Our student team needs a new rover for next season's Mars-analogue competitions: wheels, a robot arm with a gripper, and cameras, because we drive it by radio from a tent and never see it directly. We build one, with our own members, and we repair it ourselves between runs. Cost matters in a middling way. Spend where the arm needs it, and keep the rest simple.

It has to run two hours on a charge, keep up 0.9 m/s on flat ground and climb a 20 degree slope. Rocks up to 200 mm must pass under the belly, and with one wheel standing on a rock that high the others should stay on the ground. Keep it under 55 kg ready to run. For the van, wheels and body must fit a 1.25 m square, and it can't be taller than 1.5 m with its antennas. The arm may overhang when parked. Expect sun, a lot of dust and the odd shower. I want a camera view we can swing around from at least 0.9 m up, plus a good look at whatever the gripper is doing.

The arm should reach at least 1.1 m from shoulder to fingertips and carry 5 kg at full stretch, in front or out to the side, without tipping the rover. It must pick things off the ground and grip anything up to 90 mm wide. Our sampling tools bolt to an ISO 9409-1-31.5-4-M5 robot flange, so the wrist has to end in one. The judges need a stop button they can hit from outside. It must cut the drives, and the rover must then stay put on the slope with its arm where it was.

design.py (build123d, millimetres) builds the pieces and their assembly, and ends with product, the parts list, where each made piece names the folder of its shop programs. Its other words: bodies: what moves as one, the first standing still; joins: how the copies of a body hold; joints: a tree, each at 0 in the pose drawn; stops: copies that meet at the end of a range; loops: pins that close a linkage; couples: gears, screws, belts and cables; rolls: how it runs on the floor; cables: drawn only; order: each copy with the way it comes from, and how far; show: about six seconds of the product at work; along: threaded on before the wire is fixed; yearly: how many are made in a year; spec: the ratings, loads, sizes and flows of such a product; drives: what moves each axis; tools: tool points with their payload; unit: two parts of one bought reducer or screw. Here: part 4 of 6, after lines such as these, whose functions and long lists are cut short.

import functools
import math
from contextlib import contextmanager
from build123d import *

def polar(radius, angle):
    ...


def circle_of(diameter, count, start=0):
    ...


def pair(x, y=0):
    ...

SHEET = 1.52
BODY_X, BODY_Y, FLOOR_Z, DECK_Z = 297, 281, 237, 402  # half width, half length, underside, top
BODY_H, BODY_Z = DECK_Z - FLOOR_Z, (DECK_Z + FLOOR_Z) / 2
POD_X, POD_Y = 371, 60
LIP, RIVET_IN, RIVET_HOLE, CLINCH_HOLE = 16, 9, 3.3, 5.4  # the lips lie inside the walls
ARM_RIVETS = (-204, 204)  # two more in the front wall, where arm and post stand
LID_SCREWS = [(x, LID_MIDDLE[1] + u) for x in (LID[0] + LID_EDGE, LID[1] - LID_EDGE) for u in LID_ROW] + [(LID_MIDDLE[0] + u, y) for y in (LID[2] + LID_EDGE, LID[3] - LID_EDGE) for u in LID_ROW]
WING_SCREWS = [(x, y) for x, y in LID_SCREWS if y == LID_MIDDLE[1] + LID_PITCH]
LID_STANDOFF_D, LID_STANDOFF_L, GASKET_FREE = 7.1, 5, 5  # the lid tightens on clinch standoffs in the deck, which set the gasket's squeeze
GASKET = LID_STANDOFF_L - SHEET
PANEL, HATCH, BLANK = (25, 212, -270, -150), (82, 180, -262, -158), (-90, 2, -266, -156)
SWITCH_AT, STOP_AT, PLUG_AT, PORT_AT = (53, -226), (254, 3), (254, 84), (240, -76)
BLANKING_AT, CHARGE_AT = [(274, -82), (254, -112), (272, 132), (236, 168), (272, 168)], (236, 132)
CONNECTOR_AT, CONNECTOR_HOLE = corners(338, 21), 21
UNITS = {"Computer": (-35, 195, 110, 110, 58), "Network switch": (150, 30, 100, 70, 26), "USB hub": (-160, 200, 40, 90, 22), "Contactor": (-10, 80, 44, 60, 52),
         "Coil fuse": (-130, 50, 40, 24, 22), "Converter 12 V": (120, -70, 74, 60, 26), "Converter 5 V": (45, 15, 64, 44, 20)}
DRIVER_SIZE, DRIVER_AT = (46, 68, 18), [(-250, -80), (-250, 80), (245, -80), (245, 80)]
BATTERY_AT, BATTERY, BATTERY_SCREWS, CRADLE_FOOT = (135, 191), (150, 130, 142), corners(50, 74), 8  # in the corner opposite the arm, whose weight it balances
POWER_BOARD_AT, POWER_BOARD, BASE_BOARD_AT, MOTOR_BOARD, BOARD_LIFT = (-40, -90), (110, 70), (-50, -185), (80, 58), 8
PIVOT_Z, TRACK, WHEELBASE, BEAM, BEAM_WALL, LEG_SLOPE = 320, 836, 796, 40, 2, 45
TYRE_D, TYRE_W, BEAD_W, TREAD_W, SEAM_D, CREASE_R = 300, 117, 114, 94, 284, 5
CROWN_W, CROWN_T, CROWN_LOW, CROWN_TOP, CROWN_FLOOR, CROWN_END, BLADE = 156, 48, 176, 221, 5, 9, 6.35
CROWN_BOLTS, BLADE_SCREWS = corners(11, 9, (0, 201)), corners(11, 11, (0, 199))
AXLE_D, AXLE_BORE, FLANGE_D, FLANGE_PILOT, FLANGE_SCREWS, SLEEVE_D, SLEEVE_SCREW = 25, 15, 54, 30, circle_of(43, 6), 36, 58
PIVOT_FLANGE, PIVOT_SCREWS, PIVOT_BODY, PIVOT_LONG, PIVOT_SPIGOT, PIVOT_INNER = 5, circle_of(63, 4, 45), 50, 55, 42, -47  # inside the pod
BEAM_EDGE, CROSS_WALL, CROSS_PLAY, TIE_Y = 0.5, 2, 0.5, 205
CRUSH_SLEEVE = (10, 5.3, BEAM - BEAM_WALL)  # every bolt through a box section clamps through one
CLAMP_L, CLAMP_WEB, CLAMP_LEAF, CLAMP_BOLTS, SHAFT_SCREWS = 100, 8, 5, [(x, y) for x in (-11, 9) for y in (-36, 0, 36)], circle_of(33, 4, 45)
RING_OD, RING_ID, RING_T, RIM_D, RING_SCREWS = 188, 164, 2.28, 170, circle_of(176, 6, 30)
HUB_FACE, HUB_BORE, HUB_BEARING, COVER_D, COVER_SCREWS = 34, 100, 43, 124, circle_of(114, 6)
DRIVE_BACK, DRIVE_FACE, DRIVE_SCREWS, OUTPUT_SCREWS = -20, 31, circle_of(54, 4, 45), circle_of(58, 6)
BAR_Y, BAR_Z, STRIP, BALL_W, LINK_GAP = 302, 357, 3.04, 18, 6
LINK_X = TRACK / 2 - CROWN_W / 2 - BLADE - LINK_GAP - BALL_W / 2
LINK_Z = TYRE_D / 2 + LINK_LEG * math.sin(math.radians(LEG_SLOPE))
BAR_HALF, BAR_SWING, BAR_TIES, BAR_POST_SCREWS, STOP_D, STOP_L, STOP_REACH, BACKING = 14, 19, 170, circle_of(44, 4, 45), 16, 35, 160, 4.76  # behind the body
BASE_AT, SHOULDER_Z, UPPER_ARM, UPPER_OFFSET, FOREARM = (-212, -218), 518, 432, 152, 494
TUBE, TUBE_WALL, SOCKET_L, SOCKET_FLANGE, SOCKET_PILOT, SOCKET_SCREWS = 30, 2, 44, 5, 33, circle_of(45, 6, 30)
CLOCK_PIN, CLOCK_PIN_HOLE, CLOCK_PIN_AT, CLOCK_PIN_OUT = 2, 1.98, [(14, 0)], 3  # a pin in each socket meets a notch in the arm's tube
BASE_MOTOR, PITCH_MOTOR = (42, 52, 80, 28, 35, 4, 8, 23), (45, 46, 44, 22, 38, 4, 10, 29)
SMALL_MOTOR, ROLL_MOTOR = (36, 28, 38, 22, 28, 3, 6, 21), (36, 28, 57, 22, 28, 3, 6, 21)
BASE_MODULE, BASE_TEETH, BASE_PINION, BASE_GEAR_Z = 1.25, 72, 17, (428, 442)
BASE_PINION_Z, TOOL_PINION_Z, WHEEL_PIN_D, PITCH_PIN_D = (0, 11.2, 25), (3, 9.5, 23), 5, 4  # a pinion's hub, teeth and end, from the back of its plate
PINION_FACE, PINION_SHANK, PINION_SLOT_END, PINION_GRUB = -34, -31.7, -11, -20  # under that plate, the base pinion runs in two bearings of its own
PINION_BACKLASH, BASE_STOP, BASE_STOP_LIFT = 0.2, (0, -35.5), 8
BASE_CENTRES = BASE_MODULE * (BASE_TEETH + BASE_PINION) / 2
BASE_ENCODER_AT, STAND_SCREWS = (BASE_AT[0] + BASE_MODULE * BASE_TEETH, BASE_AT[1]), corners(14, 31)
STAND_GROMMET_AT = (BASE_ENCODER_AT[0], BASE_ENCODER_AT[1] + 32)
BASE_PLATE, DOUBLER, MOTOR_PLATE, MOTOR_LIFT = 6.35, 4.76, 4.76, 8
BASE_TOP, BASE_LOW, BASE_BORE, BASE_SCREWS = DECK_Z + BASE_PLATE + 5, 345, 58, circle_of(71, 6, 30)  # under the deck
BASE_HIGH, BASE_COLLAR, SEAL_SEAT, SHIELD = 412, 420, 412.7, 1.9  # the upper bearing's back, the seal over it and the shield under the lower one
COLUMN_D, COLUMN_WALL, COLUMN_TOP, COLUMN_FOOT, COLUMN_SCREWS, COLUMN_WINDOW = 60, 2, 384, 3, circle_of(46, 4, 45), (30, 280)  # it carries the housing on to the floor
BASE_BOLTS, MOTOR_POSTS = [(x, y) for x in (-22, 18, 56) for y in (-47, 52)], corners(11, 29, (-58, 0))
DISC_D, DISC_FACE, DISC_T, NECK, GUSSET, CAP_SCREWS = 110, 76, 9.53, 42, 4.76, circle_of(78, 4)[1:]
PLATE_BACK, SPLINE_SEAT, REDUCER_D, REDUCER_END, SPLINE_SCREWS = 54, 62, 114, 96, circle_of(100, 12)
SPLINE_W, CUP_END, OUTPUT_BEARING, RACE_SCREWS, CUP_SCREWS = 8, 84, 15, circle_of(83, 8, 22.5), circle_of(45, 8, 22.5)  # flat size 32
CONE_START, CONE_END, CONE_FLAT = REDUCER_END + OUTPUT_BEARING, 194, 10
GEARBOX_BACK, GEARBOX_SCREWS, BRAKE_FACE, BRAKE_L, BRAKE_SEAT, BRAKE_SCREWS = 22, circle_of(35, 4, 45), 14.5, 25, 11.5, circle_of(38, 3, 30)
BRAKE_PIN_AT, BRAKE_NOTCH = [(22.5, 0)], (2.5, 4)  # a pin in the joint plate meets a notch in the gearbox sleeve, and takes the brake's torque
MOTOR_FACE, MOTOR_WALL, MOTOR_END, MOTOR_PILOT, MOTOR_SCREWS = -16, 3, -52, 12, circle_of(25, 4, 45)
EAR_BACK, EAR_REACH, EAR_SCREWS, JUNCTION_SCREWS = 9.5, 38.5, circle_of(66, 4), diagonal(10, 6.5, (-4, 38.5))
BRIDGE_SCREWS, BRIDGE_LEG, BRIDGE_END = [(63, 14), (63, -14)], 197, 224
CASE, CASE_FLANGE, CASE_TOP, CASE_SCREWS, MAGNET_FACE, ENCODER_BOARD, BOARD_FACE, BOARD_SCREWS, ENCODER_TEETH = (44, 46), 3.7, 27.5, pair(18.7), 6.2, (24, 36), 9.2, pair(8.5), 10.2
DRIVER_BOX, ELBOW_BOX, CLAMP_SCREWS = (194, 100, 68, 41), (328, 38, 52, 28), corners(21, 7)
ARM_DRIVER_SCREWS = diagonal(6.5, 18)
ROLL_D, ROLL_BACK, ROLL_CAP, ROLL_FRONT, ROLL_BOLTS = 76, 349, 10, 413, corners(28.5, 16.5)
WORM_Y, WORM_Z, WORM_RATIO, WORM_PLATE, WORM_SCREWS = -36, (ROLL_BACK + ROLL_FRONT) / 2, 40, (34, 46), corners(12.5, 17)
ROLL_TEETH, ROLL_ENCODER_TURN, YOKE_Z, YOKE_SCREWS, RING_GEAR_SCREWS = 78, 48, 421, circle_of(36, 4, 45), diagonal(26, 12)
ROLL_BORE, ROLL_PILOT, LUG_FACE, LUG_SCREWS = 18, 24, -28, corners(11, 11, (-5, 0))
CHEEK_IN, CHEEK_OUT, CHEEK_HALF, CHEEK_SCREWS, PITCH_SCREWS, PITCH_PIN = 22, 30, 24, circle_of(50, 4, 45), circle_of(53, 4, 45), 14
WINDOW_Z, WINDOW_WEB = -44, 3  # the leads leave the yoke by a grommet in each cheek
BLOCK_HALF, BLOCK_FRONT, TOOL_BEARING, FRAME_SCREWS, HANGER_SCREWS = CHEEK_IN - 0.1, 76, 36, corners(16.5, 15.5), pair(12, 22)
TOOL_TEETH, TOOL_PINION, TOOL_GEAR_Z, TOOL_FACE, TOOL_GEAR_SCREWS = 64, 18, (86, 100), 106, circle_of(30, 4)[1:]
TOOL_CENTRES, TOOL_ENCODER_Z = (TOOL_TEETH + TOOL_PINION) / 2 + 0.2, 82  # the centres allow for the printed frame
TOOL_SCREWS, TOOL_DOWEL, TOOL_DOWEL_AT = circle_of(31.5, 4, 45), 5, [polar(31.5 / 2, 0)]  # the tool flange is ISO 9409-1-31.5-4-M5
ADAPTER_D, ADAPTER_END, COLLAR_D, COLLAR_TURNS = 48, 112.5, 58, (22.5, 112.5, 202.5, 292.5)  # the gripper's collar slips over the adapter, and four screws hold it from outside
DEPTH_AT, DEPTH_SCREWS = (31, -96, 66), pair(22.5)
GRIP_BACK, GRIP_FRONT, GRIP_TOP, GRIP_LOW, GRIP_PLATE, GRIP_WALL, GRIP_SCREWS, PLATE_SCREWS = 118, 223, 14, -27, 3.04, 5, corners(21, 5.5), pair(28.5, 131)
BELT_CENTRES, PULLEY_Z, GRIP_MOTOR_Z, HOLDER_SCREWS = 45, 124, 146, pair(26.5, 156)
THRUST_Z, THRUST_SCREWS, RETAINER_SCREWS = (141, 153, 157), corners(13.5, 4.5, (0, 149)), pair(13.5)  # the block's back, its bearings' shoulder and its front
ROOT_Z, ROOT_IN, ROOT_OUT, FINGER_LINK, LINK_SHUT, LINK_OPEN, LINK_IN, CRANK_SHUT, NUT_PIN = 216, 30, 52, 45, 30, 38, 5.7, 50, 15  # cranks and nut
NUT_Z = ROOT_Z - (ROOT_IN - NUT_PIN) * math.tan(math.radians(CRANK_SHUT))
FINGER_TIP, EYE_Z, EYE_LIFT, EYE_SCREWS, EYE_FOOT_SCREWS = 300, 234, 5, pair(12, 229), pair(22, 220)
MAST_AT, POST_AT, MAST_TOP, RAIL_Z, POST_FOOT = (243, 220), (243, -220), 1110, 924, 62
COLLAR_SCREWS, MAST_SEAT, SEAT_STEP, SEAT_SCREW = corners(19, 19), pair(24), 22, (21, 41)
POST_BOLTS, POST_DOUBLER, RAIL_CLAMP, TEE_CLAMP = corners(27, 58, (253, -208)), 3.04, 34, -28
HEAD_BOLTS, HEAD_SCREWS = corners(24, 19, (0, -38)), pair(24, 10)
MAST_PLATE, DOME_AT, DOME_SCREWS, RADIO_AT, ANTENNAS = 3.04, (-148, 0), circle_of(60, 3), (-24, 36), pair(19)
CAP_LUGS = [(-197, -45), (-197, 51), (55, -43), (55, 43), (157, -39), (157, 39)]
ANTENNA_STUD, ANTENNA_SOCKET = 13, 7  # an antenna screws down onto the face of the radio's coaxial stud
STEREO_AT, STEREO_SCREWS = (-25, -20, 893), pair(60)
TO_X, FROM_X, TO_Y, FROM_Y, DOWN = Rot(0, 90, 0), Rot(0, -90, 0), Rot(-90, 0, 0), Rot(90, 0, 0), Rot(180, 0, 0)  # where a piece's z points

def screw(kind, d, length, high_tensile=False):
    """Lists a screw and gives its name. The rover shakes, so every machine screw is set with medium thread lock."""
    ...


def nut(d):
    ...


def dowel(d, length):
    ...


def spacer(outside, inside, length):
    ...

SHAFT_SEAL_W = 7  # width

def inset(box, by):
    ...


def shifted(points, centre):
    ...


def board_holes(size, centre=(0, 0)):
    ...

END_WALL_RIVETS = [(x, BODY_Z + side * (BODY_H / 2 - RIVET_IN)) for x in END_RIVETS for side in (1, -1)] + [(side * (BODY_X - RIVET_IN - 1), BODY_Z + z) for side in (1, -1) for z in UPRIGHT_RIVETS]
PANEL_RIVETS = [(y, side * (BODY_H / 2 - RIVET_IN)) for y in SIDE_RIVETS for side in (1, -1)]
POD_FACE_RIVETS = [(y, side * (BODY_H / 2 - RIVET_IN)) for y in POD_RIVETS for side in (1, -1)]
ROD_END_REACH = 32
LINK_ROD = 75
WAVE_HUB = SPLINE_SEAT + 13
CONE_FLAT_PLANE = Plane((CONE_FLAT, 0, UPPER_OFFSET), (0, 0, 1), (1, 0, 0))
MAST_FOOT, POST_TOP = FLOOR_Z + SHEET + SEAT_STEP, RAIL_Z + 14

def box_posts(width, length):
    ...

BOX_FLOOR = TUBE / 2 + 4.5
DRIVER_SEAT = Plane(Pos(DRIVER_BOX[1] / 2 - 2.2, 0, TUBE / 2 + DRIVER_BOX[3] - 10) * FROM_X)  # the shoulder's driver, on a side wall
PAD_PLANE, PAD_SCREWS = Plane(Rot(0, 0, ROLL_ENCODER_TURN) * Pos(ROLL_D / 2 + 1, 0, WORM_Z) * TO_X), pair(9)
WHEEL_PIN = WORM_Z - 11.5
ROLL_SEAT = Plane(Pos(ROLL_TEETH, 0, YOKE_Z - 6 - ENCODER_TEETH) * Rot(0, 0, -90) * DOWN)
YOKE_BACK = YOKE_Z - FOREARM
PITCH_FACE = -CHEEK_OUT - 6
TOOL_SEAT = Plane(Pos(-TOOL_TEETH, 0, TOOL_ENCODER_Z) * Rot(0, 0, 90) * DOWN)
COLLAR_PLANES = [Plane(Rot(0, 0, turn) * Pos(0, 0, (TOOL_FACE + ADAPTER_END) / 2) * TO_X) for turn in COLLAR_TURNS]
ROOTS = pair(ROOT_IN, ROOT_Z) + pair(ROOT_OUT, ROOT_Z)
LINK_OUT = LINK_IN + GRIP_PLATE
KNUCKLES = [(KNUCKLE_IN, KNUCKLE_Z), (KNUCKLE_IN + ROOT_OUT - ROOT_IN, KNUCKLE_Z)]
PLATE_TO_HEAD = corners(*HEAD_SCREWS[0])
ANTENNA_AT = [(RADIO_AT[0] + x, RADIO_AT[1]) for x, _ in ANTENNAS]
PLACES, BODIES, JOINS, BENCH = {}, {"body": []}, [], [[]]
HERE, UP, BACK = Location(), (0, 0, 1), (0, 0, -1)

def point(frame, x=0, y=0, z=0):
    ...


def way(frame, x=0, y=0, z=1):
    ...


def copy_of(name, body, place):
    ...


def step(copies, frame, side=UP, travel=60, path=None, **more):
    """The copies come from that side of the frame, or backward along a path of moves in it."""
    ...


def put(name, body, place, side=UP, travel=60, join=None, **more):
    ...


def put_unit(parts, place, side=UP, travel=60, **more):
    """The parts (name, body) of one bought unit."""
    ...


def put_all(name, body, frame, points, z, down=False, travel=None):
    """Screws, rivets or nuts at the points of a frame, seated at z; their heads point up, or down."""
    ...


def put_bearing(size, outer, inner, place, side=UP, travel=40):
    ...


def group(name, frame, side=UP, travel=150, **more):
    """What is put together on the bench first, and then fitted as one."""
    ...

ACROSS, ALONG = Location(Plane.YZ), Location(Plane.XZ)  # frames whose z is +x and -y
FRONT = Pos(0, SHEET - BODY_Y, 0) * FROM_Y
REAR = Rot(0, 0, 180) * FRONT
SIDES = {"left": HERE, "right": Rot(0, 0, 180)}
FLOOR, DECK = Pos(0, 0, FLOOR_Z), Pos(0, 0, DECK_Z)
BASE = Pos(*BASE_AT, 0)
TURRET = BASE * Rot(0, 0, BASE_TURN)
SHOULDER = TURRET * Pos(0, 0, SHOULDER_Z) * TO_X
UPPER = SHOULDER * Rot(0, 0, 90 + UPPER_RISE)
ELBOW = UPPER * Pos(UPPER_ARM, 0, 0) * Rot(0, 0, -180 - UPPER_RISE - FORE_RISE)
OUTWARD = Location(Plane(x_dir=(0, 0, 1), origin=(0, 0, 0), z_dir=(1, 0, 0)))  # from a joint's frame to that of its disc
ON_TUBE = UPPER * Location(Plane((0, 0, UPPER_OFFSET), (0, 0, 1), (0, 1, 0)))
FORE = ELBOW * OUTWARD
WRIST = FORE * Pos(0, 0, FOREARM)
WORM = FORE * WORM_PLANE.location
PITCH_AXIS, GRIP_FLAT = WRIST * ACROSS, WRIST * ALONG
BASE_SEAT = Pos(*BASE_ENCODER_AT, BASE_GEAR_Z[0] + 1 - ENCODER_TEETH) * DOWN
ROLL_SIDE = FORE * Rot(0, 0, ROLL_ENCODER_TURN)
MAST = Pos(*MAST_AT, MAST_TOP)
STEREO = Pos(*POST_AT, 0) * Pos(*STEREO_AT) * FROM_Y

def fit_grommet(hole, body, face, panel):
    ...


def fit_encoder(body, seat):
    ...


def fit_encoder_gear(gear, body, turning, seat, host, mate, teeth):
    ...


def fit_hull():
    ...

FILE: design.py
def fit_deck():
    plate_top, taper = DECK_Z + BASE_PLATE, [("Taper bearing cup", "body"), ("Taper bearing cone", "turret")]
    with group("deck", HERE, UP, 200):
        deck = put("Deck", "body", DECK * DOWN)
        JOINS.extend([c, deck, "press"] for c in step([copy_of("Clinch standoff M4", "body", DECK * Pos(*at, -SHEET)) for at in LID_SCREWS], DECK, BACK, 8))
        put_all("Panel socket", "body", DECK, CONNECTOR_AT, 0, travel=22)
        put("Mast socket", "body", DECK * Pos(*PLUG_AT, 0))
        put("Service port", "body", DECK * Pos(*PORT_AT, 0))
        put_all("Socket nut", "body", DECK, CONNECTOR_AT + [PLUG_AT, PORT_AT], -SHEET, True, 20)
        put_unit([("Stop button body", "body"), ("Stop button head", "body")], DECK * Pos(*STOP_AT, 0))
        put("Charging socket", "body", DECK * Pos(*CHARGE_AT, 0))
        put_all("Stop button nut", "body", DECK, [STOP_AT, CHARGE_AT], -SHEET, True, 50)
        JOINS.extend([c, deck, "snap"] for c in put_all("Blanking plug", "body", DECK, BLANKING_AT, 0, travel=17))
        for hole, at in ((18, POST_AT), (10, STAND_GROMMET_AT)):
            fit_grommet(hole, "body", DECK * Pos(*at, 0), deck)
        put("Mast collar", "body", DECK * Pos(*MAST_AT, 0))
        put_all(screw("Tapping", 3.5, 9.5), "body", DECK, shifted(COLLAR_SCREWS, MAST_AT), -SHEET, True)
        put("Post foot", "body", DECK * Pos(*POST_AT, 0))
        put("Post doubler", "body", DECK * Pos(0, 0, -SHEET - POST_DOUBLER), BACK)
        put_all(screw("Cap", 4, 16), "body", DECK, shifted(SOCKET_SCREWS, POST_AT), SOCKET_FLANGE)
        put_all(screw("Cap", 4, 12), "body", DECK, POST_BOLTS, 0)
        put_all(nut(4), "body", DECK, shifted(SOCKET_SCREWS, POST_AT) + POST_BOLTS, -SHEET - POST_DOUBLER, True, 9)
        put("Base plate", "body", BASE * DECK)
        put("Arm doubler", "body", BASE * DECK * Pos(0, 0, -SHEET - DOUBLER), BACK)
        put_all(screw("Cap", 6, 25), "body", BASE * DECK, BASE_BOLTS, -SHEET - DOUBLER, True)
        put_all(nut(6), "body", BASE, BASE_BOLTS, plate_top, travel=15)
        housing = put("Base housing", "body", BASE, UP, 80)
        stop = BASE_SCREWS[1]  # this screw's raised head stops the turret
        put_all(screw("Cap", 5, 25), "body", BASE, [p for p in BASE_SCREWS if p != stop], BASE_TOP)
        put_all(spacer(10, 5.3, BASE_STOP_LIFT), "body", BASE, [stop], BASE_TOP)
        put_all(screw("Cap", 5, 35), "body", BASE, [stop], BASE_TOP + BASE_STOP_LIFT)
        put_all(nut(5), "body", BASE * DECK, BASE_SCREWS, -SHEET - DOUBLER, True, 10)
        put_unit(taper, BASE * Pos(0, 0, BASE_HIGH - 15))
        put("Base seal", "body", BASE * Pos(0, 0, SEAL_SEAT + SHAFT_SEAL_W) * DOWN, BACK, 20, ("press", housing))
        put("Base spindle", "turret", TURRET, UP, 100)
        put_unit(taper, BASE * Pos(0, 0, BASE_LOW + 15) * DOWN)
        put("Grease shield", "turret", BASE * Pos(0, 0, BASE_LOW) * DOWN)
        put("Shaft nut KM5", "turret", BASE * Pos(0, 0, BASE_LOW - SHIELD) * DOWN)
        with group("column", HERE, BACK, 80):
            column = put("Base column", "body", BASE * Rot(0, 0, COLUMN_WINDOW[0]), join=("glue", housing))
            put("Column foot", "body", BASE * FLOOR * Pos(0, 0, SHEET), BACK, join=("glue", column))
        motor = BASE * Pos(-BASE_CENTRES, 0, plate_top + MOTOR_LIFT)
        put_all(spacer(8, 4.3, MOTOR_LIFT), "body", BASE, MOTOR_POSTS, plate_top)
        with group("base motor", HERE, UP, 190):
            put("Pinion housing", "body", motor)
            put_bearing("6902", "body", "base pinion", motor * Pos(0, 0, PINION_SHANK), BACK)
            shaft, face = in_mesh(motor, BASE_PINION, TURRET, BASE_TEETH), Pos(0, 0, PINION_FACE)
            with group("base pinion", HERE, UP, 40):
                pinion = put("Base pinion", "base pinion", shaft)
                JOINS.append([put_bearing("6902", "body", "base pinion", motor * Pos(0, 0, -7), BACK)[1], pinion, "press"])
            put("Base motor plate", "body", BASE * Pos(0, 0, plate_top + MOTOR_LIFT))
            step([copy_of("Base motor", "body", motor * face), copy_of("Base motor shaft", "base pinion", shaft * face)], motor, BACK, 30)
            put_all(screw("Cap", 4, 45), "body", motor, circle_of(BASE_MOTOR[4], 4, 45), MOTOR_PLATE)
            put_all(screw("Set", 3, 3), "base pinion", shaft * Rot(0, 0, 180) * ACROSS, [(0, PINION_GRUB)], BASE_MOTOR[6] / 2 + 3, travel=20)
        put_all(screw("Cap", 4, 18), "body", BASE, MOTOR_POSTS, plate_top + MOTOR_LIFT + MOTOR_PLATE)
        with group("base encoder", HERE):
            stand = put("Encoder stand", "body", BASE_SEAT)
            fit_encoder_gear("Base encoder gear", "body", "base encoder", BASE_SEAT, stand, TURRET, BASE_TEETH)
        put_all(screw("Tapping", 3.5, 13), "body", DECK, shifted(STAND_SCREWS, BASE_ENCODER_AT), -SHEET, True)
    for wall in (FRONT, REAR):
        put_all("Blind rivet", "body", wall, [p for p in END_WALL_RIVETS if p[1] > DECK_Z - 2 * RIVET_IN] + [(x, DECK_Z - RIVET_IN) for x in ARM_RIVETS] * (wall is FRONT), SHEET)
    for side in SIDES.values():
        frame = side * Pos(0, 0, BODY_Z) * ACROSS
        put_all("Blind rivet", "body", frame, [(end * y, z) for y, z in PANEL_RIVETS if z > 0 for end in (1, -1)], BODY_X)
        put_all("Blind rivet", "body", frame, [p for p in POD_FACE_RIVETS if p[1] > 0], POD_X)
    put_all(screw("Button", 4, 12), "body", BASE * FLOOR, COLUMN_SCREWS, 0, True)
    with group("switch panel", HERE):
        panel = put("Switch panel", "body", DECK)
        put("Main switch", "body", DECK * Pos(*SWITCH_AT, SHEET), join=("snap", panel))
        put("Hatch", "body", DECK * Pos(0, 0, SHEET))
        put_all(screw("Tapping", 2.9, 9.5), "body", DECK, inset(HATCH, 9), SHEET + 2.4)
    put("Blank panel", "body", DECK, path=[(0, 0, 3), (24, 0, 0), (0, 0, 60)])
    put_all(screw("Tapping", 2.9, 6.5), "body", DECK, inset(PANEL, 6) + inset(BLANK, 6), SHEET)  # panels, hatch and pinion housing are bedded in silicone


def fit_wheel(name, rocker, leg, outward, link):
    """A wheel in its fork; leg has its origin on the axle and its z up the leg, outward is +1 or -1 along its x."""
    hub = leg * Rot(0, 0, 90 - 90 * outward) * ACROSS
    inner = hub * Rot(0, 180, 0)
    with group("wheel drive", hub):
        put_unit([("Wheel motor case", rocker), ("Wheel motor output", name)], hub)
        axle = put("Drive axle", rocker, inner)
        put_all(screw("Cap", 4, 12), rocker, inner, DRIVE_SCREWS, 6 - DRIVE_BACK)
        put("Outer hub cover", name, hub)
        put_all(screw("Button", 4, 20), name, hub, OUTPUT_SCREWS, HUB_BEARING)
        rim = put("Rim", name, hub, BACK, 150)
        put("Inner hub cover", name, inner)
        put("Tyre", name, hub, UP, 150, ("glue", rim))
        for side in (hub, inner):
            put_bearing("6905", name, rocker, side * Pos(0, 0, HUB_BEARING - 9), UP, 60)
            put_all(screw("Tapping", 3.5, 16), name, side, COVER_SCREWS, HUB_FACE + 2.5)
            put("Rim ring", name, side * Pos(0, 0, BEAD_W / 2))
            put_all(screw("Tapping", 3.5, 16), name, side, RING_SCREWS, BEAD_W / 2 + RING_T)
        put("Axle stub", rocker, hub)
        put("Axle flange", rocker, inner)
        for turn in (0, 180):
            put(screw("Countersunk", 5, 10), rocker, inner * Rot(0, 0, turn) * ACROSS * Pos(0, SLEEVE_SCREW, SLEEVE_D / 2), path=[(0, 0, 24), (0, 50, 0)])
        put("Axle grommet", rocker, inner * Pos(0, 0, CROWN_W / 2 + 4), UP, 12, ("press", axle))
    put("Fork crown", rocker, leg)
    for side in (hub, inner):
        blade_at = side * Pos(0, 0, CROWN_W / 2)
        put("Link blade" if link and side is inner else "Fork blade", rocker, blade_at)
        put_all(screw("Button", 5, 16), rocker, blade_at, BLADE_SCREWS, BLADE)
        put("Axle cap", rocker, blade_at * Pos(0, 0, BLADE))
        put_all(screw("Button", 4, 16), rocker, blade_at, FLANGE_SCREWS, BLADE + 3)


def leg_frame(side, end):
    """The leg at that end of a rocker (end is +1 or -1 along the side's y): z up the leg, y toward the sky."""
    return side * Pos(TRACK / 2, 0, 0) * Rot(0, 0, 90 - 90 * end) * Pos(0, WHEELBASE / 2, TYRE_D / 2) * Rot(90 - LEG_SLOPE, 0, 0)


WHEELS = {f"{end_name} {side_name} wheel": (side_name, end * (1 if side_name == "left" else -1)) for side_name in SIDES for end_name, end in (("front", -1), ("rear", 1))}


def fit_rocker(side_name):
    side, rocker = SIDES[side_name], f"{side_name} rocker"
    pivot, middle = side * Pos(POD_X, 0, PIVOT_Z) * ACROSS, side * Pos(TRACK / 2, 0, PIVOT_Z)
    if side_name == "right":
        put("Cross tube", "body", pivot * Pos(0, 0, PIVOT_LONG + CROSS_PLAY - 2 * POD_X), UP, 700)
    with group("pivot", pivot):
        put("Pivot housing", "body", pivot)
        put_bearing("6004", "body", rocker, pivot * Pos(0, 0, PIVOT_FLANGE - 12))
        put("Pivot shaft", rocker, pivot, UP, 70)
        put("Pivot spacer", rocker, pivot * Pos(0, 0, PIVOT_INNER + 12), BACK)
        put_bearing("6004", "body", rocker, pivot * Pos(0, 0, PIVOT_INNER), BACK)
        put("Shaft nut KM4", rocker, pivot * Pos(0, 0, PIVOT_INNER) * DOWN)
    put_all(screw("Button", 4, 10), "body", pivot, PIVOT_SCREWS, PIVOT_FLANGE)
    put("Rocker clamp", rocker, middle, (1, 0, 0))
    put_all(screw("Countersunk", 5, 16), rocker, middle * ACROSS, SHAFT_SCREWS, -BEAM / 2, travel=45)
    with group("rocker", side, (1, 0, 0)):
        beam = put("Rocker beam", rocker, middle * FROM_Y)
        for end in (1, -1):
            put("Beam stub", rocker, leg_frame(side, end), BACK, join=("weld", beam))  # TIG, ground flush
        put_all(spacer(*CRUSH_SLEEVE), rocker, middle, CLAMP_BOLTS, BEAM_WALL - BEAM / 2, travel=BEAM)
        for end in (1, -1):
            put_all(spacer(*CRUSH_SLEEVE), rocker, leg_frame(side, end) * ALONG, CROWN_BOLTS, BEAM / 2 - BEAM_WALL, True, BEAM)
        for name, (on, end) in WHEELS.items():
            if on == side_name:
                with group("fork", leg := leg_frame(side, end), BACK):
                    fit_wheel(name, rocker, leg, end, name.startswith("rear"))
                put_all(screw("Button", 5, 55), rocker, leg * ALONG, CROWN_BOLTS, -CROWN_T / 2, True)
                put_all(nut(5), rocker, leg * ALONG, CROWN_BOLTS, CROWN_T / 2, travel=10)
    put_all(screw("Countersunk", 5, 60), rocker, middle, CLAMP_BOLTS, BEAM / 2 + CLAMP_LEAF)
    put_all(nut(5), rocker, middle, CLAMP_BOLTS, -BEAM / 2 - CLAMP_LEAF, True, 14)
    for y in (TIE_Y, -TIE_Y):
        BENCH[-1].append({"put": [tie := copy_of("Cable tie", rocker, middle * Pos(0, y, 0) * FROM_Y)], "in_place": "tied"})
        JOINS.append([tie, beam, "tie"])


def fit_differential():
    bar, face = Pos(0, BAR_Y, BAR_Z) * Rot(0, 0, 180) * FROM_Y, BALL_W / 2 + STRIP
    with group("differential", bar):
        put("Differential strip", "bar", bar * Pos(0, 0, -face))
        put("Differential hub", "bar", bar)
        put_all(spacer(10, 5.3, BALL_W), "bar", bar, pair(BAR_TIES), -BALL_W / 2)
        for side_name, x in (("left", LINK_X), ("right", -LINK_X)):
            link, top, low = f"{side_name} link", Pos(x, BAR_Y, BAR_Z), Pos(x, BAR_Y, LINK_Z)
            with group("link", bar):
                put_unit([("Rod end housing", link), ("Rod end ball", "bar")], top * FROM_Y)
                put("Link rod", link, Pos(x, BAR_Y, (BAR_Z + LINK_Z + LINK_ROD) / 2), BACK)
                put("Thin nut M6", link, top * Pos(0, 0, -ROD_END_REACH) * DOWN)
                put("Thin nut M6", link, low * Pos(0, 0, ROD_END_REACH), BACK, 20)
                put_unit([("Rod end housing", link), ("Rod end ball", f"{side_name} rocker")], low * Rot(0, 0, 90) * TO_Y, (0, 1, 0))
        put("Differential strip", "bar", bar * Pos(0, 0, BALL_W / 2))
        put_all(screw("Button", 5, 30), "bar", bar, pair(BAR_TIES) + pair(LINK_X), -face, True)
        put_all(nut(5), "bar", bar, pair(BAR_TIES) + pair(LINK_X), face, travel=8)
    put("Large washer M6", "body", bar * Pos(0, 0, face + 1.2))
    put_all(screw("Cap", 6, 12), "body", bar, [(0, 0)], face + 2.8)
    for side_name, side in (("left", 1), ("right", -1)):
        rocker, pin = f"{side_name} rocker", Pos(side * LINK_X, BAR_Y, LINK_Z) * Rot(0, -90 * side, 0)
        put(spacer(10, 5.3, LINK_GAP), rocker, pin * Pos(0, 0, -BALL_W / 2 - LINK_GAP), (0, 1, 0), 30)
        put_all(screw("Button", 5, 40), rocker, pin, [(0, 0)], BALL_W / 2)
        put(nut(5), rocker, pin * Pos(0, 0, -BALL_W / 2 - LINK_GAP - BLADE) * DOWN, path=[(0, 0, 10.5), (0, 60, 0)])


def fit_socket(body, seat):
    with group("socket", seat):
        socket = put("Tube socket", body, seat)
        put(dowel(CLOCK_PIN, 8), body, seat * Pos(*CLOCK_PIN_AT[0], SOCKET_FLANGE + CLOCK_PIN_OUT - 8), BACK, 12, ("press", socket))
    return socket


def fit_bracket(body, joint):
    """The L-shaped bracket of shoulder or elbow, TIG welded."""
    disc = put("Joint disc", body, joint * OUTWARD * Pos(0, 0, DISC_FACE - DISC_T))
    plate = put("Joint plate", body, joint, (-1, 0, 0), join=("weld", disc))
    for y in (NECK - GUSSET - 3, 3 - NECK):
        put("Gusset", body, joint * Location(Plane((DISC_FACE - DISC_T, y, PLATE_BACK), (0, 0, -1), (0, 1, 0))), (1, 1, 0), 30, ("weld", disc, plate))
    put(dowel(CLOCK_PIN, 8), body, joint * Pos(*BRAKE_PIN_AT[0], PLATE_BACK - CLOCK_PIN_OUT), BACK, 12, ("press", plate))


def fit_reducer(name, body, joint, output):
    rotor, wave = f"{name} rotor", f"{name} wave"
    put_unit([("Gearbox case", body), ("Gearbox input", rotor), ("Gearbox output", wave)], joint, BACK, 30)
    put_all(screw("Countersunk", 4, 14), body, joint, GEARBOX_SCREWS, SPLINE_SEAT)
    put("Wave generator", wave, joint)
    put("Large washer M4", wave, joint * Pos(0, 0, WAVE_HUB))
    put_all(screw("Button", 4, 10), wave, joint, [(0, 0)], WAVE_HUB + 1)
    with group("reducer", joint, UP, 40):
        put("Reducer housing", body, joint)
        step([copy_of("Output bearing outer ring", body, joint), copy_of("Output bearing inner ring", "upper arm", output)], joint)
        put_all(screw("Cap", 4, 16), body, joint, RACE_SCREWS, CONE_START - 4.4)
        with group("cone", joint):
            put("Output cone", "upper arm", output)
            socket_copy = fit_socket("upper arm", seat := output * CONE_FLAT_PLANE.location)
            put_all(screw("Cap", 4, 14), "upper arm", seat, SOCKET_SCREWS, SOCKET_FLANGE)
        put("Output spacer", "upper arm", output, BACK)
        put("Flexspline", "upper arm", output, BACK)
        put_all(screw("Cap", 5, 40, high_tensile=True), "upper arm", output, CUP_SCREWS, CUP_END - 5, True)
        put("Reducer O-ring", body, joint * Pos(0, 0, SPLINE_SEAT + SPLINE_W + 0.6), BACK)
        put("Circular spline", body, joint, BACK)
    put_all(screw("Cap", 4, 25), body, joint, SPLINE_SCREWS, PLATE_BACK, True)
    bridge = joint * Rot(0, 0, -90 * (name == "elbow"))
    put(f"{name.title()} bridge", body, bridge, UP, 150)
    put_all(screw("Cap", 3, 16), body, bridge, BRIDGE_SCREWS, SPLINE_SEAT + 12)
    with group("magnet stem", joint):
        stem = put("Magnet stem", "upper arm", output)
        put("Magnet", "upper arm", output * Pos(0, 0, BRIDGE_END + MAGNET_FACE - 3), join=("glue", stem))
    JOINS.append([stem, f"Output cone-{len(PLACES['Output cone'])}", "glue"])
    fit_encoder(body, bridge * Pos(0, 0, BRIDGE_END))
    return socket_copy


def fit_joint_motor(name, body, joint):
    rotor = f"{name} rotor"
    with group("brake", joint, BACK, 50):
        put("Gearbox sleeve", body, joint)
        put_unit([("Brake body", body), ("Brake rotor", rotor)], joint, BACK)
        put_all(screw("Button", 3, 30), body, joint, BRAKE_SCREWS, BRAKE_FACE - BRAKE_L, True)
    with group("adapter", joint, BACK, 80):
        put("Motor adapter", body, joint)
        put("Junction lid", body, joint * ALONG * Pos(0, 0, 50))
        put_all(screw("Tapping", 2.2, 6.5), body, joint * ALONG, JUNCTION_SCREWS, 52)
    with group("joint motor", joint, BACK):
        put(f"{name.title()} brake housing", body, joint)
        put_unit([("Joint motor stator", body), ("Joint motor rotor", rotor)], joint, BACK)
        put_all(screw("Button", 3, 8), body, joint, MOTOR_SCREWS, MOTOR_FACE + MOTOR_WALL, travel=32)
    put_all(screw("Cap", 4, 50), body, joint, EAR_SCREWS, EAR_BACK, True)


def fit_clamp_cap(body, place, tube):
    put("Clamp cap", body, place, join=("clamp", tube))
    put_all(screw("Tapping", 3.5, 19), body, place, CLAMP_SCREWS, 6)


def fit_tube_box(name, size, frame, tube):
    _, width, length, height = size
    with group("box", frame):
        box = put(name, "upper arm", frame)
        if name == "Driver box":
            put("Motor board", "upper arm", frame * Pos(0, 0, BOX_FLOOR + 4))
            put_all(screw("Tapping", 2.9, 9.5), "upper arm", frame, board_holes(MOTOR_BOARD), BOX_FLOOR + 5.6, travel=30)
            put("Arm driver", "upper arm", seat := frame * DRIVER_SEAT.location, (1, 0, 0), 40)
            put_all(screw("Button", 3, 6), "upper arm", seat, ARM_DRIVER_SCREWS, -2.2, True)
        else:
            put("Arm driver", "upper arm", frame * Pos(0, 0, BOX_FLOOR))
            put_all(screw("Button", 3, 6), "upper arm", frame, ARM_DRIVER_SCREWS, BOX_FLOOR - 2.5, True)
        put(f"{name} lid", "upper arm", lid := frame * Pos(0, 0, TUBE / 2 + 2 + height), UP, 20)
        put_all(screw("Tapping", 2.9, 9.5), "upper arm", lid, box_posts(width, length), 2)
    fit_clamp_cap("upper arm", frame * Rot(0, 180, 0), tube)
    JOINS.append([box, tube, "clamp"])


def fit_small_motor(name, body, turning, face, wall, turn=45, shaft=None):
    step([copy_of(name, body, face * Rot(0, 0, turn - 45)), copy_of(f"{name} shaft", turning, shaft or face)], face, BACK, 30)
    put_all(screw("Button", 3, 10 if wall > 4 else 8), body, face, circle_of(SMALL_MOTOR[4], 4, turn), wall)


def fit_roll_drive():
    put("Worm housing", "forearm", FORE)
    put("Worm cover", "forearm", WORM, BACK)
    put_all(screw("Tapping", 2.2, 6.5), "forearm", WORM, LUG_SCREWS, LUG_FACE - 2, True)
    put_bearing("71800", "forearm", "worm", WORM * Pos(0, 0, -24), UP, 70)
    put("Worm", "worm", WORM, UP, 70)
    with group("roll motor", WORM):
        put("Worm motor plate", "forearm", WORM)
        fit_small_motor("Roll motor", "forearm", "worm", WORM * Pos(0, 0, WORM_PLATE[1]) * DOWN, 7, 0)
        put_bearing("71800", "forearm", "worm", WORM * Pos(0, 0, WORM_PLATE[0]), BACK)
    put_all(screw("Tapping", 2.9, 19), "forearm", WORM, WORM_SCREWS, WORM_PLATE[1])
    with group("roll spindle", FORE):
        put("Roll front cap", "forearm", FORE * Pos(0, 0, ROLL_FRONT) * DOWN)
        put_bearing("6805", "forearm", "yoke", FORE * Pos(0, 0, WORM_Z + 18), BACK)
        spindle = put("Roll spindle", "yoke", FORE, UP, 70)
        wheel = put("Worm wheel", "yoke", FORE, BACK)
        for outward in (TO_X, FROM_X):
            put(dowel(WHEEL_PIN_D, 8), "yoke", FORE * Pos(0, 0, WHEEL_PIN) * outward * Pos(0, 0, ROLL_BORE / 2), UP, 25, ("press", spindle, wheel))
    with group("roll rear cap", FORE, BACK):
        put("Roll rear cap", "forearm", FORE * Pos(0, 0, ROLL_BACK))
        put_bearing("6805", "forearm", "yoke", FORE * Pos(0, 0, WORM_Z - 25))
    put_all(screw("Cap", 4, 60), "forearm", FORE, ROLL_BOLTS, ROLL_BACK, True)
    socket_copy = fit_socket("forearm", seat := FORE * Pos(0, 0, ROLL_BACK) * DOWN)
    put_all(screw("Cap", 4, 12), "forearm", seat, SOCKET_SCREWS, SOCKET_FLANGE)
    bracket = put("Roll encoder bracket", "forearm", ROLL_SIDE, (1, 0, 0))
    put_all(screw("Tapping", 2.9, 13), "forearm", FORE * PAD_PLANE.location, PAD_SCREWS, 5)
    fit_encoder_gear("Roll encoder wheel", "forearm", "roll encoder", ROLL_SIDE * ROLL_SEAT.location, bracket, FORE, ROLL_TEETH)
    return socket_copy


def in_mesh(place, teeth, mate, mate_teeth):
    """The place, turned about its z so that a gear there meets the teeth of its mate."""
    bearing_to = lambda a, b: math.degrees(math.atan2(*tuple((a.inverse() * b).position)[1::-1]))
    sense = math.copysign(1, Vector(way(place)).dot(Vector(way(mate))))
    pitch = 360 / teeth
    return place * Rot(0, 0, (bearing_to(place, mate) + sense * bearing_to(mate, place) * mate_teeth / teeth) % pitch - pitch / 2)

def fit_wrist():
    with group("yoke", FORE):
        yoke = put("Wrist yoke", "yoke", WRIST)
        for outward in (TO_X, FROM_X):
            fit_grommet(20, "yoke", WRIST * Pos(0, 0, WINDOW_Z) * outward * Pos(0, 0, CHEEK_IN + WINDOW_WEB), yoke)
        put("Roll ring gear", "yoke", ring := FORE * Pos(0, 0, YOKE_Z - 6), BACK)
        put_all(screw("Countersunk", 3, 12), "yoke", ring, RING_GEAR_SCREWS, 0, True)
    put_all(screw("Cap", 5, 16), "yoke", FORE, YOKE_SCREWS, YOKE_Z + 10)
    put("Loom grommet", "yoke", FORE * Pos(0, 0, YOKE_Z + 2), UP, 110, ("press", "Roll spindle-1"))
    with group("pitch block", WRIST):
        pitch_block = put("Pitch block", "hand", WRIST)
        put("Large washer M8", "tool", WRIST * Pos(0, 0, TOOL_BEARING - 2))
        put_bearing("6804", "hand", "tool", WRIST * Pos(0, 0, TOOL_BEARING), UP, 50)
        put("Bearing sleeve", "tool", WRIST * Pos(0, 0, TOOL_BEARING + 7))
        put_bearing("6804", "hand", "tool", WRIST * Pos(0, 0, BLOCK_FRONT - 7))
        with group("wrist frame", WRIST):
            frame = put("Wrist frame", "hand", WRIST)
            face = WRIST * Pos(0, TOOL_CENTRES, BLOCK_FRONT) * Rot(0, 0, 90)
            fit_small_motor("Tool motor", "hand", "tool pinion", face, 4, shaft=(motor := in_mesh(face, TOOL_PINION, WRIST, TOOL_TEETH)))
            put("Tool pinion", "tool pinion", motor)
            put_all(screw("Set", 3, 4), "tool pinion", motor * ACROSS, [(0, sum(TOOL_PINION_Z[:2]) / 2)], SMALL_MOTOR[6] / 2 + 3.5)
            fit_encoder_gear("Tool encoder gear", "hand", "tool encoder", WRIST * TOOL_SEAT.location, frame, WRIST, TOOL_TEETH)
        put_all(screw("Button", 3, 10), "hand", WRIST, FRAME_SCREWS, BLOCK_FRONT + 4)
        with group("tool spindle", WRIST, UP, 70):
            put("Tool spindle", "tool", WRIST)
            put("Tool gear", "tool", WRIST, BACK, 70)
            put_all(screw("Countersunk", 3, 16), "tool", WRIST, TOOL_GEAR_SCREWS, TOOL_FACE)
        put_all(screw("Cap", 8, 16), "tool", WRIST, [(0, 0)], TOOL_BEARING - 2, True, 70)
    put_bearing("6803", "yoke", "hand", PITCH_AXIS * Pos(0, 0, CHEEK_IN))
    put_bearing("6803", "yoke", "hand", PITCH_AXIS * Pos(0, 0, -CHEEK_IN - 5), BACK)
    with group("pitch shaft", PITCH_AXIS, UP, 70):
        shaft = put("Pitch shaft", "hand", PITCH_AXIS * Rot(0, 0, 90))
        put("Magnet", "hand", PITCH_AXIS * Pos(0, 0, CHEEK_OUT + 3 + MAGNET_FACE), join=("glue", shaft))
    with group("pitch motor", PITCH_AXIS, BACK):
        put("Pitch motor flange", "yoke", PITCH_AXIS)
        face = PITCH_AXIS * Pos(0, 0, PITCH_FACE)
        step([copy_of("Pitch motor", "yoke", face * Rot(0, 0, 45)), copy_of("Pitch motor shaft", "hand", face * Rot(0, 0, 90))], face, BACK, 40)
        put_all(screw("Countersunk", 4, 12), "yoke", PITCH_AXIS, circle_of(PITCH_MOTOR[4], 4), -CHEEK_OUT)
    put_all(screw("Cap", 4, 12), "yoke", PITCH_AXIS, PITCH_SCREWS, PITCH_FACE, True)
    put(dowel(PITCH_PIN_D, 36), "hand", WRIST * Pos(PITCH_PIN, 18, 0) * FROM_Y, UP, 40, ("press", pitch_block, shaft))  # from below: the tool motor lies above
    put("Pitch cap", "yoke", PITCH_AXIS)
    put_all(screw("Countersunk", 4, 12), "yoke", PITCH_AXIS, CHEEK_SCREWS, CHEEK_OUT + 6)
    fit_encoder("yoke", PITCH_AXIS * Pos(0, 0, CHEEK_OUT + 6))
    with group("depth camera", GRIP_FLAT):
        put("Camera hanger", "hand", WRIST)
        put_unit([("Depth camera", "hand"), ("Depth camera window", "hand")], camera := WRIST * Pos(*DEPTH_AT))
        put_all(screw("Button", 3, 8), "hand", camera, DEPTH_SCREWS, -5, True)
    put_all(screw("Cap", 4, 12), "hand", GRIP_FLAT, HANGER_SCREWS, 25)


def fit_gripper():
    top = -GRIP_TOP - GRIP_PLATE
    put("Gripper collar", "tool", WRIST)
    put("Gripper body", "tool", WRIST)
    put_all(screw("Cap", 3, 10), "tool", WRIST, GRIP_SCREWS, GRIP_BACK + GRIP_WALL)
    with group("gripper drive", GRIP_FLAT, BACK):
        put("Thrust block", "tool", WRIST)
        for z in (THRUST_Z[0] + 6, THRUST_Z[0]):
            put_bearing("726A", "tool", "grip screw", WRIST * Pos(0, 0, z), BACK)
        put("Bearing retainer", "tool", WRIST * Pos(0, 0, THRUST_Z[0] - GRIP_PLATE), BACK)
        put_all(screw("Button", 3, 8), "tool", WRIST, RETAINER_SCREWS, THRUST_Z[0] - GRIP_PLATE, True)
        step([copy_of("Lead screw", "grip screw", flat_down := WRIST * Rot(0, 0, -90)), lead_nut := copy_of("Lead nut", "grip nut", WRIST * Pos(0, 0, NUT_Z))], WRIST)
        put("Gripper plate", "tool", GRIP_FLAT * Pos(0, 0, top), BACK)
        put_all(screw("Countersunk", 3, 8), "tool", GRIP_FLAT, THRUST_SCREWS, top, True)
        with group("grip motor", GRIP_FLAT, BACK):
            put("Grip motor holder", "tool", WRIST)
            fit_small_motor("Grip motor", "tool", "grip motor", WRIST * Pos(0, BELT_CENTRES, GRIP_MOTOR_Z) * DOWN, 4)
        put_all(screw("Button", 3, 8), "tool", GRIP_FLAT, HOLDER_SCREWS, top - 5, True)
        for body, axis in (("grip screw", flat_down), ("grip motor", WRIST * Pos(0, BELT_CENTRES, 0))):
            put("Pulley", body, pulley := axis * Pos(0, 0, PULLEY_Z), BACK, 25)
            put_all(screw("Set", 3, 4), body, pulley * ACROSS, [(0, 14)], SMALL_MOTOR[6] / 2 + 3.5)
        put("Large washer M3", "grip screw", WRIST * Pos(0, 0, PULLEY_Z) * DOWN, UP, 10)
        put_all(screw("Button", 3, 6), "grip screw", WRIST, [(0, 0)], PULLEY_Z - 0.8, True)
        BENCH[-1].append({"put": [copy_of("Belt", "tool", WRIST * Pos(0, 0, PULLEY_Z))], "in_place": "wound"})  # endless: it goes on with the motor's pulley
    put_all(screw("Tapping", 2.9, 13), "tool", GRIP_FLAT, PLATE_SCREWS, top, True)
    for side_name, side in FINGERS.items():
        links = []
        for kind, x, out in (("crank", ROOT_IN, CRANK_SHUT - LINK_SHUT), ("link", ROOT_OUT, 90)):
            body, root = f"{side_name} {kind} bar", side * Pos(x, ROOT_Z, 0) * Rot(0, 0, LINK_SHUT)
            with group("finger link", root, (*polar(1, out), 0), 40):
                bush = put("Link bush", body, root)
                links.append([put(f"Finger {kind}", body, root * Pos(0, 0, z), (0, 0, z), 10, ("press", bush)) for z in (LINK_IN, -LINK_OUT)])
        put("Finger", f"{side_name} finger", side, (0, 1, 0))
        for kind, plates, at in zip(("crank", "link"), links, KNUCKLES):
            put(dowel(4, 18), f"{side_name} {kind} bar", side * Pos(*at, -9), UP, 22, ("press", *plates))
    JOINS.extend([c, lead_nut, "glue"] for c in put_all(dowel(4, 16), "grip nut", GRIP_FLAT, pair(NUT_PIN, NUT_Z), -8, travel=40))  # retaining compound
    put_all(screw("Cap", 4, 50), "tool", GRIP_FLAT, ROOTS, -GRIP_LOW)  # the links' pivots: their lock nuts are only snug
    put_all(nut(4), "tool", GRIP_FLAT, ROOTS, top, True, 8)
    with group("gripper camera", GRIP_FLAT, BACK):
        put("Camera foot", "tool", GRIP_FLAT * Pos(0, 0, top - EYE_LIFT))
        put("Small camera", "tool", WRIST * Pos(0, EYE_LIFT + 19 - top, EYE_Z), (0, 1, 0))
        put_all(screw("Cap", 2.5, 10), "tool", GRIP_FLAT, EYE_SCREWS, top)
    put_all(screw("Button", 3, 8), "tool", GRIP_FLAT, EYE_FOOT_SCREWS, top - EYE_LIFT, True)


FINGERS = {"left": GRIP_FLAT, "right": GRIP_FLAT * Rot(0, 180, 0)}


def fit_arm():
    with group("base gear", HERE, UP, 40):
        put("Base gear", "turret", TURRET)
        put_all(screw("Cap", 5, 12), "turret", TURRET, [BASE_STOP], BASE_GEAR_Z[0], True)
    with group("shoulder bracket", HERE):
        fit_bracket("turret", SHOULDER)
    put_all(screw("Cap", 4, 30), "turret", TURRET, SOCKET_SCREWS, SHOULDER_Z - DISC_FACE + DISC_T)
    shoulder_socket = fit_reducer("shoulder", "turret", SHOULDER, UPPER)
    put("Turret cap", "turret", cap := TURRET * Pos(0, 0, SHOULDER_Z - DISC_FACE + DISC_T), path=[(0, 0, 8), (-100, 0, 0)])
    put_all(screw("Button", 3, 10), "turret", cap, CAP_SCREWS, 3)
    fit_joint_motor("shoulder", "turret", SHOULDER)
    tube = put("Upper arm tube", "upper arm", ON_TUBE * Pos(0, CONE_FLAT + SOCKET_FLANGE, 0) * TO_Y, join=("glue", shoulder_socket))
    with group("elbow", ON_TUBE, (0, 1, 0)):
        fit_bracket("forearm", ELBOW)
        fore_socket = fit_socket("forearm", seat := FORE * Pos(0, 0, DISC_FACE))
        put_all(screw("Cap", 4, 20), "forearm", seat, SOCKET_SCREWS, SOCKET_FLANGE)
        put_all(nut(4), "forearm", seat, SOCKET_SCREWS, -DISC_T, True)
        JOINS.append([tube, fit_reducer("elbow", "forearm", ELBOW, UPPER * Pos(UPPER_ARM, 0, 0) * Rot(0, 0, 180)), "glue"])
        fit_joint_motor("elbow", "forearm", ELBOW)
    fit_tube_box("Driver box", DRIVER_BOX, ON_TUBE * Pos(0, DRIVER_BOX[0], 0), tube)
    fit_tube_box("Elbow box", ELBOW_BOX, ON_TUBE * Pos(0, ELBOW_BOX[0], 0) * Rot(0, 180, 0), tube)
    tube = put("Forearm tube", "forearm", FORE * Pos(0, 0, DISC_FACE + SOCKET_FLANGE), join=("glue", fore_socket))
    with group("wrist", FORE):
        JOINS.append([tube, fit_roll_drive(), "glue"])
        fit_wrist()
    with group("tool adapter", WRIST, UP, 60):
        adapter = put("Tool adapter", "tool", WRIST)
        put(dowel(TOOL_DOWEL, 10), "tool", WRIST * Pos(*TOOL_DOWEL_AT[0], TOOL_FACE - 5), BACK, 12, ("press", adapter))
    put_all(screw("Button", 5, 12), "tool", WRIST, TOOL_SCREWS, ADAPTER_END)
    with group("gripper", WRIST, UP, 40):
        fit_gripper()
    for plane in COLLAR_PLANES:
        put(screw("Countersunk", 3, 10), "tool", WRIST * plane.location * Pos(0, 0, COLLAR_D / 2), UP, 12)


def fit_mast():
    mast = "Mast tube-1"
    post = put("Post tube", "body", Pos(*POST_AT, DECK_Z + SOCKET_FLANGE), join=("glue", "Post foot-1"))
    with group("post head", HERE):
        head = put("Post head", "body", Pos(*POST_AT, 0), join=("glue", post))
        put("Stereo camera", "body", STEREO)
        put_all(screw("Button", 3, 8), "body", STEREO, STEREO_SCREWS, -4, True)
    tee = put("Tee clamp", "body", crossing := Pos(*MAST_AT, RAIL_Z), (0, -1, 0), join=("clamp", mast))
    fit_clamp_cap("body", crossing * Pos(0, 0, TEE_CLAMP) * TO_Y, mast)
    rail = put("Rail tube", "body", Pos(POST_AT[0], POST_AT[1] + TUBE / 2 + 5, RAIL_Z) * TO_Y, (0, -1, 0), join=("clamp", head, tee))
    for y in (POST_AT[1] + RAIL_CLAMP, MAST_AT[1] - RAIL_CLAMP):
        fit_clamp_cap("body", Pos(POST_AT[0], y, RAIL_Z), rail)
    for turn in (0, 180):
        put("Mast head half", "body", MAST * Rot(0, 0, turn) * FROM_Y, join=("clamp", mast))
    put_all(screw("Button", 4, 20), "body", MAST * FROM_Y, HEAD_BOLTS, 7)
    put_all(nut(4), "body", MAST * FROM_Y, HEAD_BOLTS, -7, True, 8)
    with group("mast top", HERE, UP, 170):
        plate = put("Mast plate", "body", MAST)
        for at in ((0, 0), DOME_AT):
            fit_grommet(20, "body", MAST * Pos(*at, MAST_PLATE), plate)
        put_unit([(f"Dome camera{part}", "body") for part in ("", " ring", " window")], dome := MAST * Pos(*DOME_AT, 0), BACK)
        put_all(screw("Button", 4, 10), "body", dome, DOME_SCREWS, MAST_PLATE)
        put("Radio", "body", MAST * Pos(*RADIO_AT, 0), BACK)
        put_all("Stud nut", "body", MAST, ANTENNA_AT, MAST_PLATE, travel=12)
        put_all("Antenna", "body", MAST, ANTENNA_AT, ANTENNA_STUD - ANTENNA_SOCKET, travel=12)
    put_all(screw("Tapping", 3.5, 13), "body", MAST, PLATE_TO_HEAD, MAST_PLATE)
    put("Mast cap", "body", MAST * Pos(0, 0, MAST_PLATE), UP, 210)
    put_all(screw("Button", 3, 12), "body", MAST, CAP_LUGS, MAST_PLATE + 3)
    for x, y in CAP_LUGS:
        put(nut(3), "body", MAST * Pos(x, y, 0) * DOWN, path=[(0, 0, 7), (0, -2 * y, 0)])


def fit_last():
    put("Mast tube", "body", Pos(*MAST_AT, MAST_FOOT), UP, 180, ("clamp", "Mast seat-1"))
    put(screw("Tapping", 3.5, 16), "body", FLOOR * Pos(*MAST_AT, SHEET) * ACROSS * Pos(*SEAT_SCREW, -6) * DOWN, path=[(0, 0, 90), (0, -160, 0)])
    with group("battery", HERE, path=[(-27, -26, 0), (0, 0, 200)]):
        cradle = put("Battery cradle", "body", battery := FLOOR * Pos(*BATTERY_AT, SHEET))
        JOINS.extend([c, cradle, "press"] for c in put_all("Threaded insert M4", "body", battery, BATTERY_SCREWS, 0, True, 8))
        put("Battery", "body", battery, BACK, 160)
    put_all(screw("Button", 4, 8), "body", FLOOR, shifted(BATTERY_SCREWS, BATTERY_AT), 0, True)
    with group("lid", HERE, UP, 20):
        lid = put("Lid", "body", DECK * Pos(0, 0, GASKET))
        put("Lid gasket", "body", DECK * Pos(0, 0, GASKET - GASKET_FREE), BACK, join=("glue", lid))
    put_all("Wing screw", "body", DECK, WING_SCREWS, GASKET + SHEET, travel=12)
    put_all(screw("Button", 4, 8), "body", DECK, [at for at in LID_SCREWS if at not in WING_SCREWS], GASKET + SHEET)
    for at in CONNECTOR_AT:
        put_unit([(f"Plug {part}", "body") for part in ("coupling ring", "body", "gland nut")], DECK * Pos(*at, 0), UP, 15)
    put("Mast plug", "body", DECK * Pos(*PLUG_AT, 0), UP, 15)


fit_hull()
fit_deck()
for side_of_rocker in SIDES:
    fit_rocker(side_of_rocker)
fit_differential()
fit_last()
fit_arm()
fit_mast()


# ---------------------------------------------------------------- cables

BLACK_LEAD, RED_LEAD, WHITE_LEAD, YELLOW_LEAD = "black rubber", "#c8363a rubber", "#e8e6e0 rubber", "#e8a23a rubber"
LOW = FLOOR_Z + 24  # the harness runs at this height, under the cross tube
INLINE_D, INLINE_L = 14, 60
POWER_IN, POWER_OUTLETS, CAN_BESIDE = (-46, 0), [(x, y) for y in (28, -28) for x in (-28, -8, 12, 32)], 10
MOTOR_IN, MOTOR_ON, CAN_IN, CAN_ON, BRAKE_OUTLET = (-35.5, 9), (-35.5, -3), (-35.5, -14.5), (-29.5, -14.5), (35.5, 9)
MOTOR_OUTLETS, SENSOR_INS = [(x, 23) for x in (-21.75, -7.25, 7.25, 21.75)], [(x, -24.5) for x in (-23.5, -8, 7.5, 21.5)]


def run(body, frame, *points):
    return [(body, Vector(point(frame, *p))) for p in points]


def inside(*points):
    return run("body", HERE, *points)


def cable(d, finish, *runs):
    """A smooth line through the stations of the runs."""
    bodies, at = zip(*(station for stations in runs for station in stations))
    legs = [(b - a).normalized() for a, b in zip(at, at[1:])]
    heading = [(a + b).normalized() for a, b in zip(legs[:1] + legs, legs + legs[-1:])]
    return {"d": d, "finish": finish, "through": [[body, [round(v, 1) for v in p], [round(v, 3) for v in h]] for body, p, h in zip(bodies, at, heading)]}


def beside(stations, u, v, across=(1, 2, 3)):
    """The stations of a lead that lies at (u, v) in a bundle; at the last one, u runs the way of across."""
    across, moved = Vector(across), []
    for (body, at), (_, _, heading) in zip(stations[::-1], cable(0, "", stations)["through"][::-1]):
        across = (across - Vector(heading) * across.dot(Vector(heading))).normalized()
        moved.append((body, at + across * u + Vector(heading).cross(across) * v))
    return moved[::-1]


def on_board(centre, at, dx=0):
    """From a plug that stands on one of the floor's boards, upward."""
    x, y, top = centre[0] + at[0] + dx, centre[1] + at[1], FLOOR_Z + SHEET + BOARD_LIFT + 1.6
    return inside((x, y, top), (x, y, top + 16))


def at_unit(name, side, along=0):
    """Into the terminal on one side of a unit on the floor."""
    x, y, length, width, height = UNITS[name] if name in UNITS else (*name, *DRIVER_SIZE)
    x, y = x + side[0] * length / 2 + abs(side[1]) * along, y + side[1] * width / 2 + abs(side[0]) * along
    return inside(*((x + side[0] * out, y + side[1] * out, FLOOR_Z + SHEET + min(height - 8, 22)) for out in (14, 0)))


def under_deck(at, depth=18):
    return inside((*at, DECK_Z - depth - 24), (*at, DECK_Z - depth))


def at_encoder(body, seat):
    return run(body, seat, (0, -CASE[1] / 2 - 18, 9), (0, -ENCODER_BOARD[1] / 2, BOARD_FACE - 1.5))


def outlet(k):
    return on_board(POWER_BOARD_AT, POWER_OUTLETS[k])


def in_line(body, frame, start, toward):
    """The two ends of an in-line connector, with a station before and one after it."""
    start = Vector(point(frame, *start))
    along = (Vector(point(frame, *toward)) - start).normalized()
    return [(body, start + along * far) for far in (-10, 0, INLINE_L, INLINE_L + 10)]


def coupled(d, before, body, frame, start, toward, after):
    """Two cables and the in-line connector between them."""
    lead_in, one_end, other_end, lead_out = in_line(body, frame, start, toward)
    return [cable(d, BLACK_LEAD, before, [lead_in, one_end]), cable(INLINE_D, BLACK_LEAD, [one_end, other_end]), cable(d, BLACK_LEAD, [other_end, lead_out], after)]


def wheel_cables(name):
    side, end = WHEELS[name]
    sx, sy, axle_y, axle_z = (1 if side == "left" else -1), (1 if name.startswith("rear") else -1), WHEELBASE / 2, TYRE_D / 2
    flip = lambda *points: [(sx * x, sy * y, z) for x, y, z in points]
    (x, y), rocker = CONNECTOR_AT[0], f"{side} rocker"
    arch = [(347, 30, 492), (385, 90, 520), (435, 140, 485), (456, 165, 420), (440, 178, 362)] if name == "rear right wheel" else [(362, 36, 484), (402, 64, 460), (428, 90, 405), (430, 140, 356)]
    fork = [(390, 222, 345), (350, 215, 300), (326, 245, 250), (323, 272, 228), (322, 320, 195)] if sy > 0 else [(395, 245, 342), (350, 282, 332), (326, 318, 320), (321, 329, 295), (320, 343, 237)]
    from_deck = inside(*flip((x, y, DECK_Z + 42), (x, y, DECK_Z + 62), *arch)) + run(rocker, HERE, *flip((TRACK / 2, TIE_Y, PIVOT_Z + BEAM / 2 + 3.4), *fork[:-2]))
    into_axle = run(rocker, HERE, *flip((300, axle_y - 16, axle_z + 18), (317, axle_y, axle_z), (324, axle_y, axle_z), (TRACK / 2 + DRIVE_BACK + 3, axle_y, axle_z)))
    return coupled(6, from_deck, rocker, HERE, *flip(*fork[-2:]), into_axle)


def driver_box(end, x, z=0):
    """In through the notch in that end of the driver box."""
    y, high = DRIVER_BOX[0], TUBE / 2 + DRIVER_BOX[3] - 7 + z
    return run("upper arm", ON_TUBE, (x, y + end * (DRIVER_BOX[2] / 2 + 10), high), (x, y + end * (DRIVER_BOX[2] / 2 - 6), high))


def in_driver_box(*points):
    return run("upper arm", ON_TUBE * Pos(0, DRIVER_BOX[0], BOX_FLOOR + 5.6), *points)


def to_arm_driver(y, z=0):
    """To a terminal of the driver on the box's wall."""
    return in_driver_box((22, y + math.copysign(1, y), 22 + z), (DRIVER_SEAT.origin.X - 11, y, 22 + z))


def onto_board(x, y, *before):
    return in_driver_box(*before, (x, y, 10), (x, y, 0))


def up_the_arm(x, y, drop):
    """From the column's window through the base spindle, round the shoulder and into the driver box."""
    low = COLUMN_WINDOW[1]
    window = run("body", BASE * Rot(0, 0, COLUMN_WINDOW[0]), (64, 0, low - 2), (32, 0, low - 1), (9, 0, low + 12), (0, 0, low + 36), (0, 0, BASE_LOW - 14))
    return (beside(window, x, y, (1, 0, 0)) + run("turret", TURRET, (x, y, BASE_GEAR_Z[1]), (x, y, SHOULDER_Z - 62), (x, y - 8, 479), (2 + x, -34, 480 + drop / 4), (14, -68 + y, 462 + drop), (56, -92 + y, 452 + drop), (104 + x, -84, 474 + drop))
            + run("upper arm", ON_TUBE, (-26 + 2 * x, 0, 62), (-10 + 2 * x, 60, 30), (2 * x, 110, 30 + y)) + driver_box(-1, x - 2.5, y))


def down_the_forearm(u, v):
    """From the elbow's connector into the forearm tube; from there on a lead has the tube's length to twist in."""
    bundle = ELBOW_PLUG[2:] + run("forearm", FORE, (10, -98, 38), (0, -62, 45), (0, -26, 46), (0, -7.5, 53.5), (0, 0, 72), (0, 0, 92), (0, 0, 112))
    return beside(bundle, u, v, way(FORE, 1, 0, 0))


def out_of_yoke(at, side, y, z):
    """From its place in the bundle through the roll spindle and the grommet in one cheek."""
    (u, v), z = at, z + WINDOW_Z
    return down_the_forearm(u, v) + run("yoke", WRIST, (u, v, ROLL_BACK - FOREARM), (u, v, YOKE_BACK - 20), (u, v, YOKE_BACK + 7), (u / 2 + side * 7, (v + y) / 2, z - 4.5), *((side * x, y, z) for x in (CHEEK_IN - 1, CHEEK_OUT + 3)))
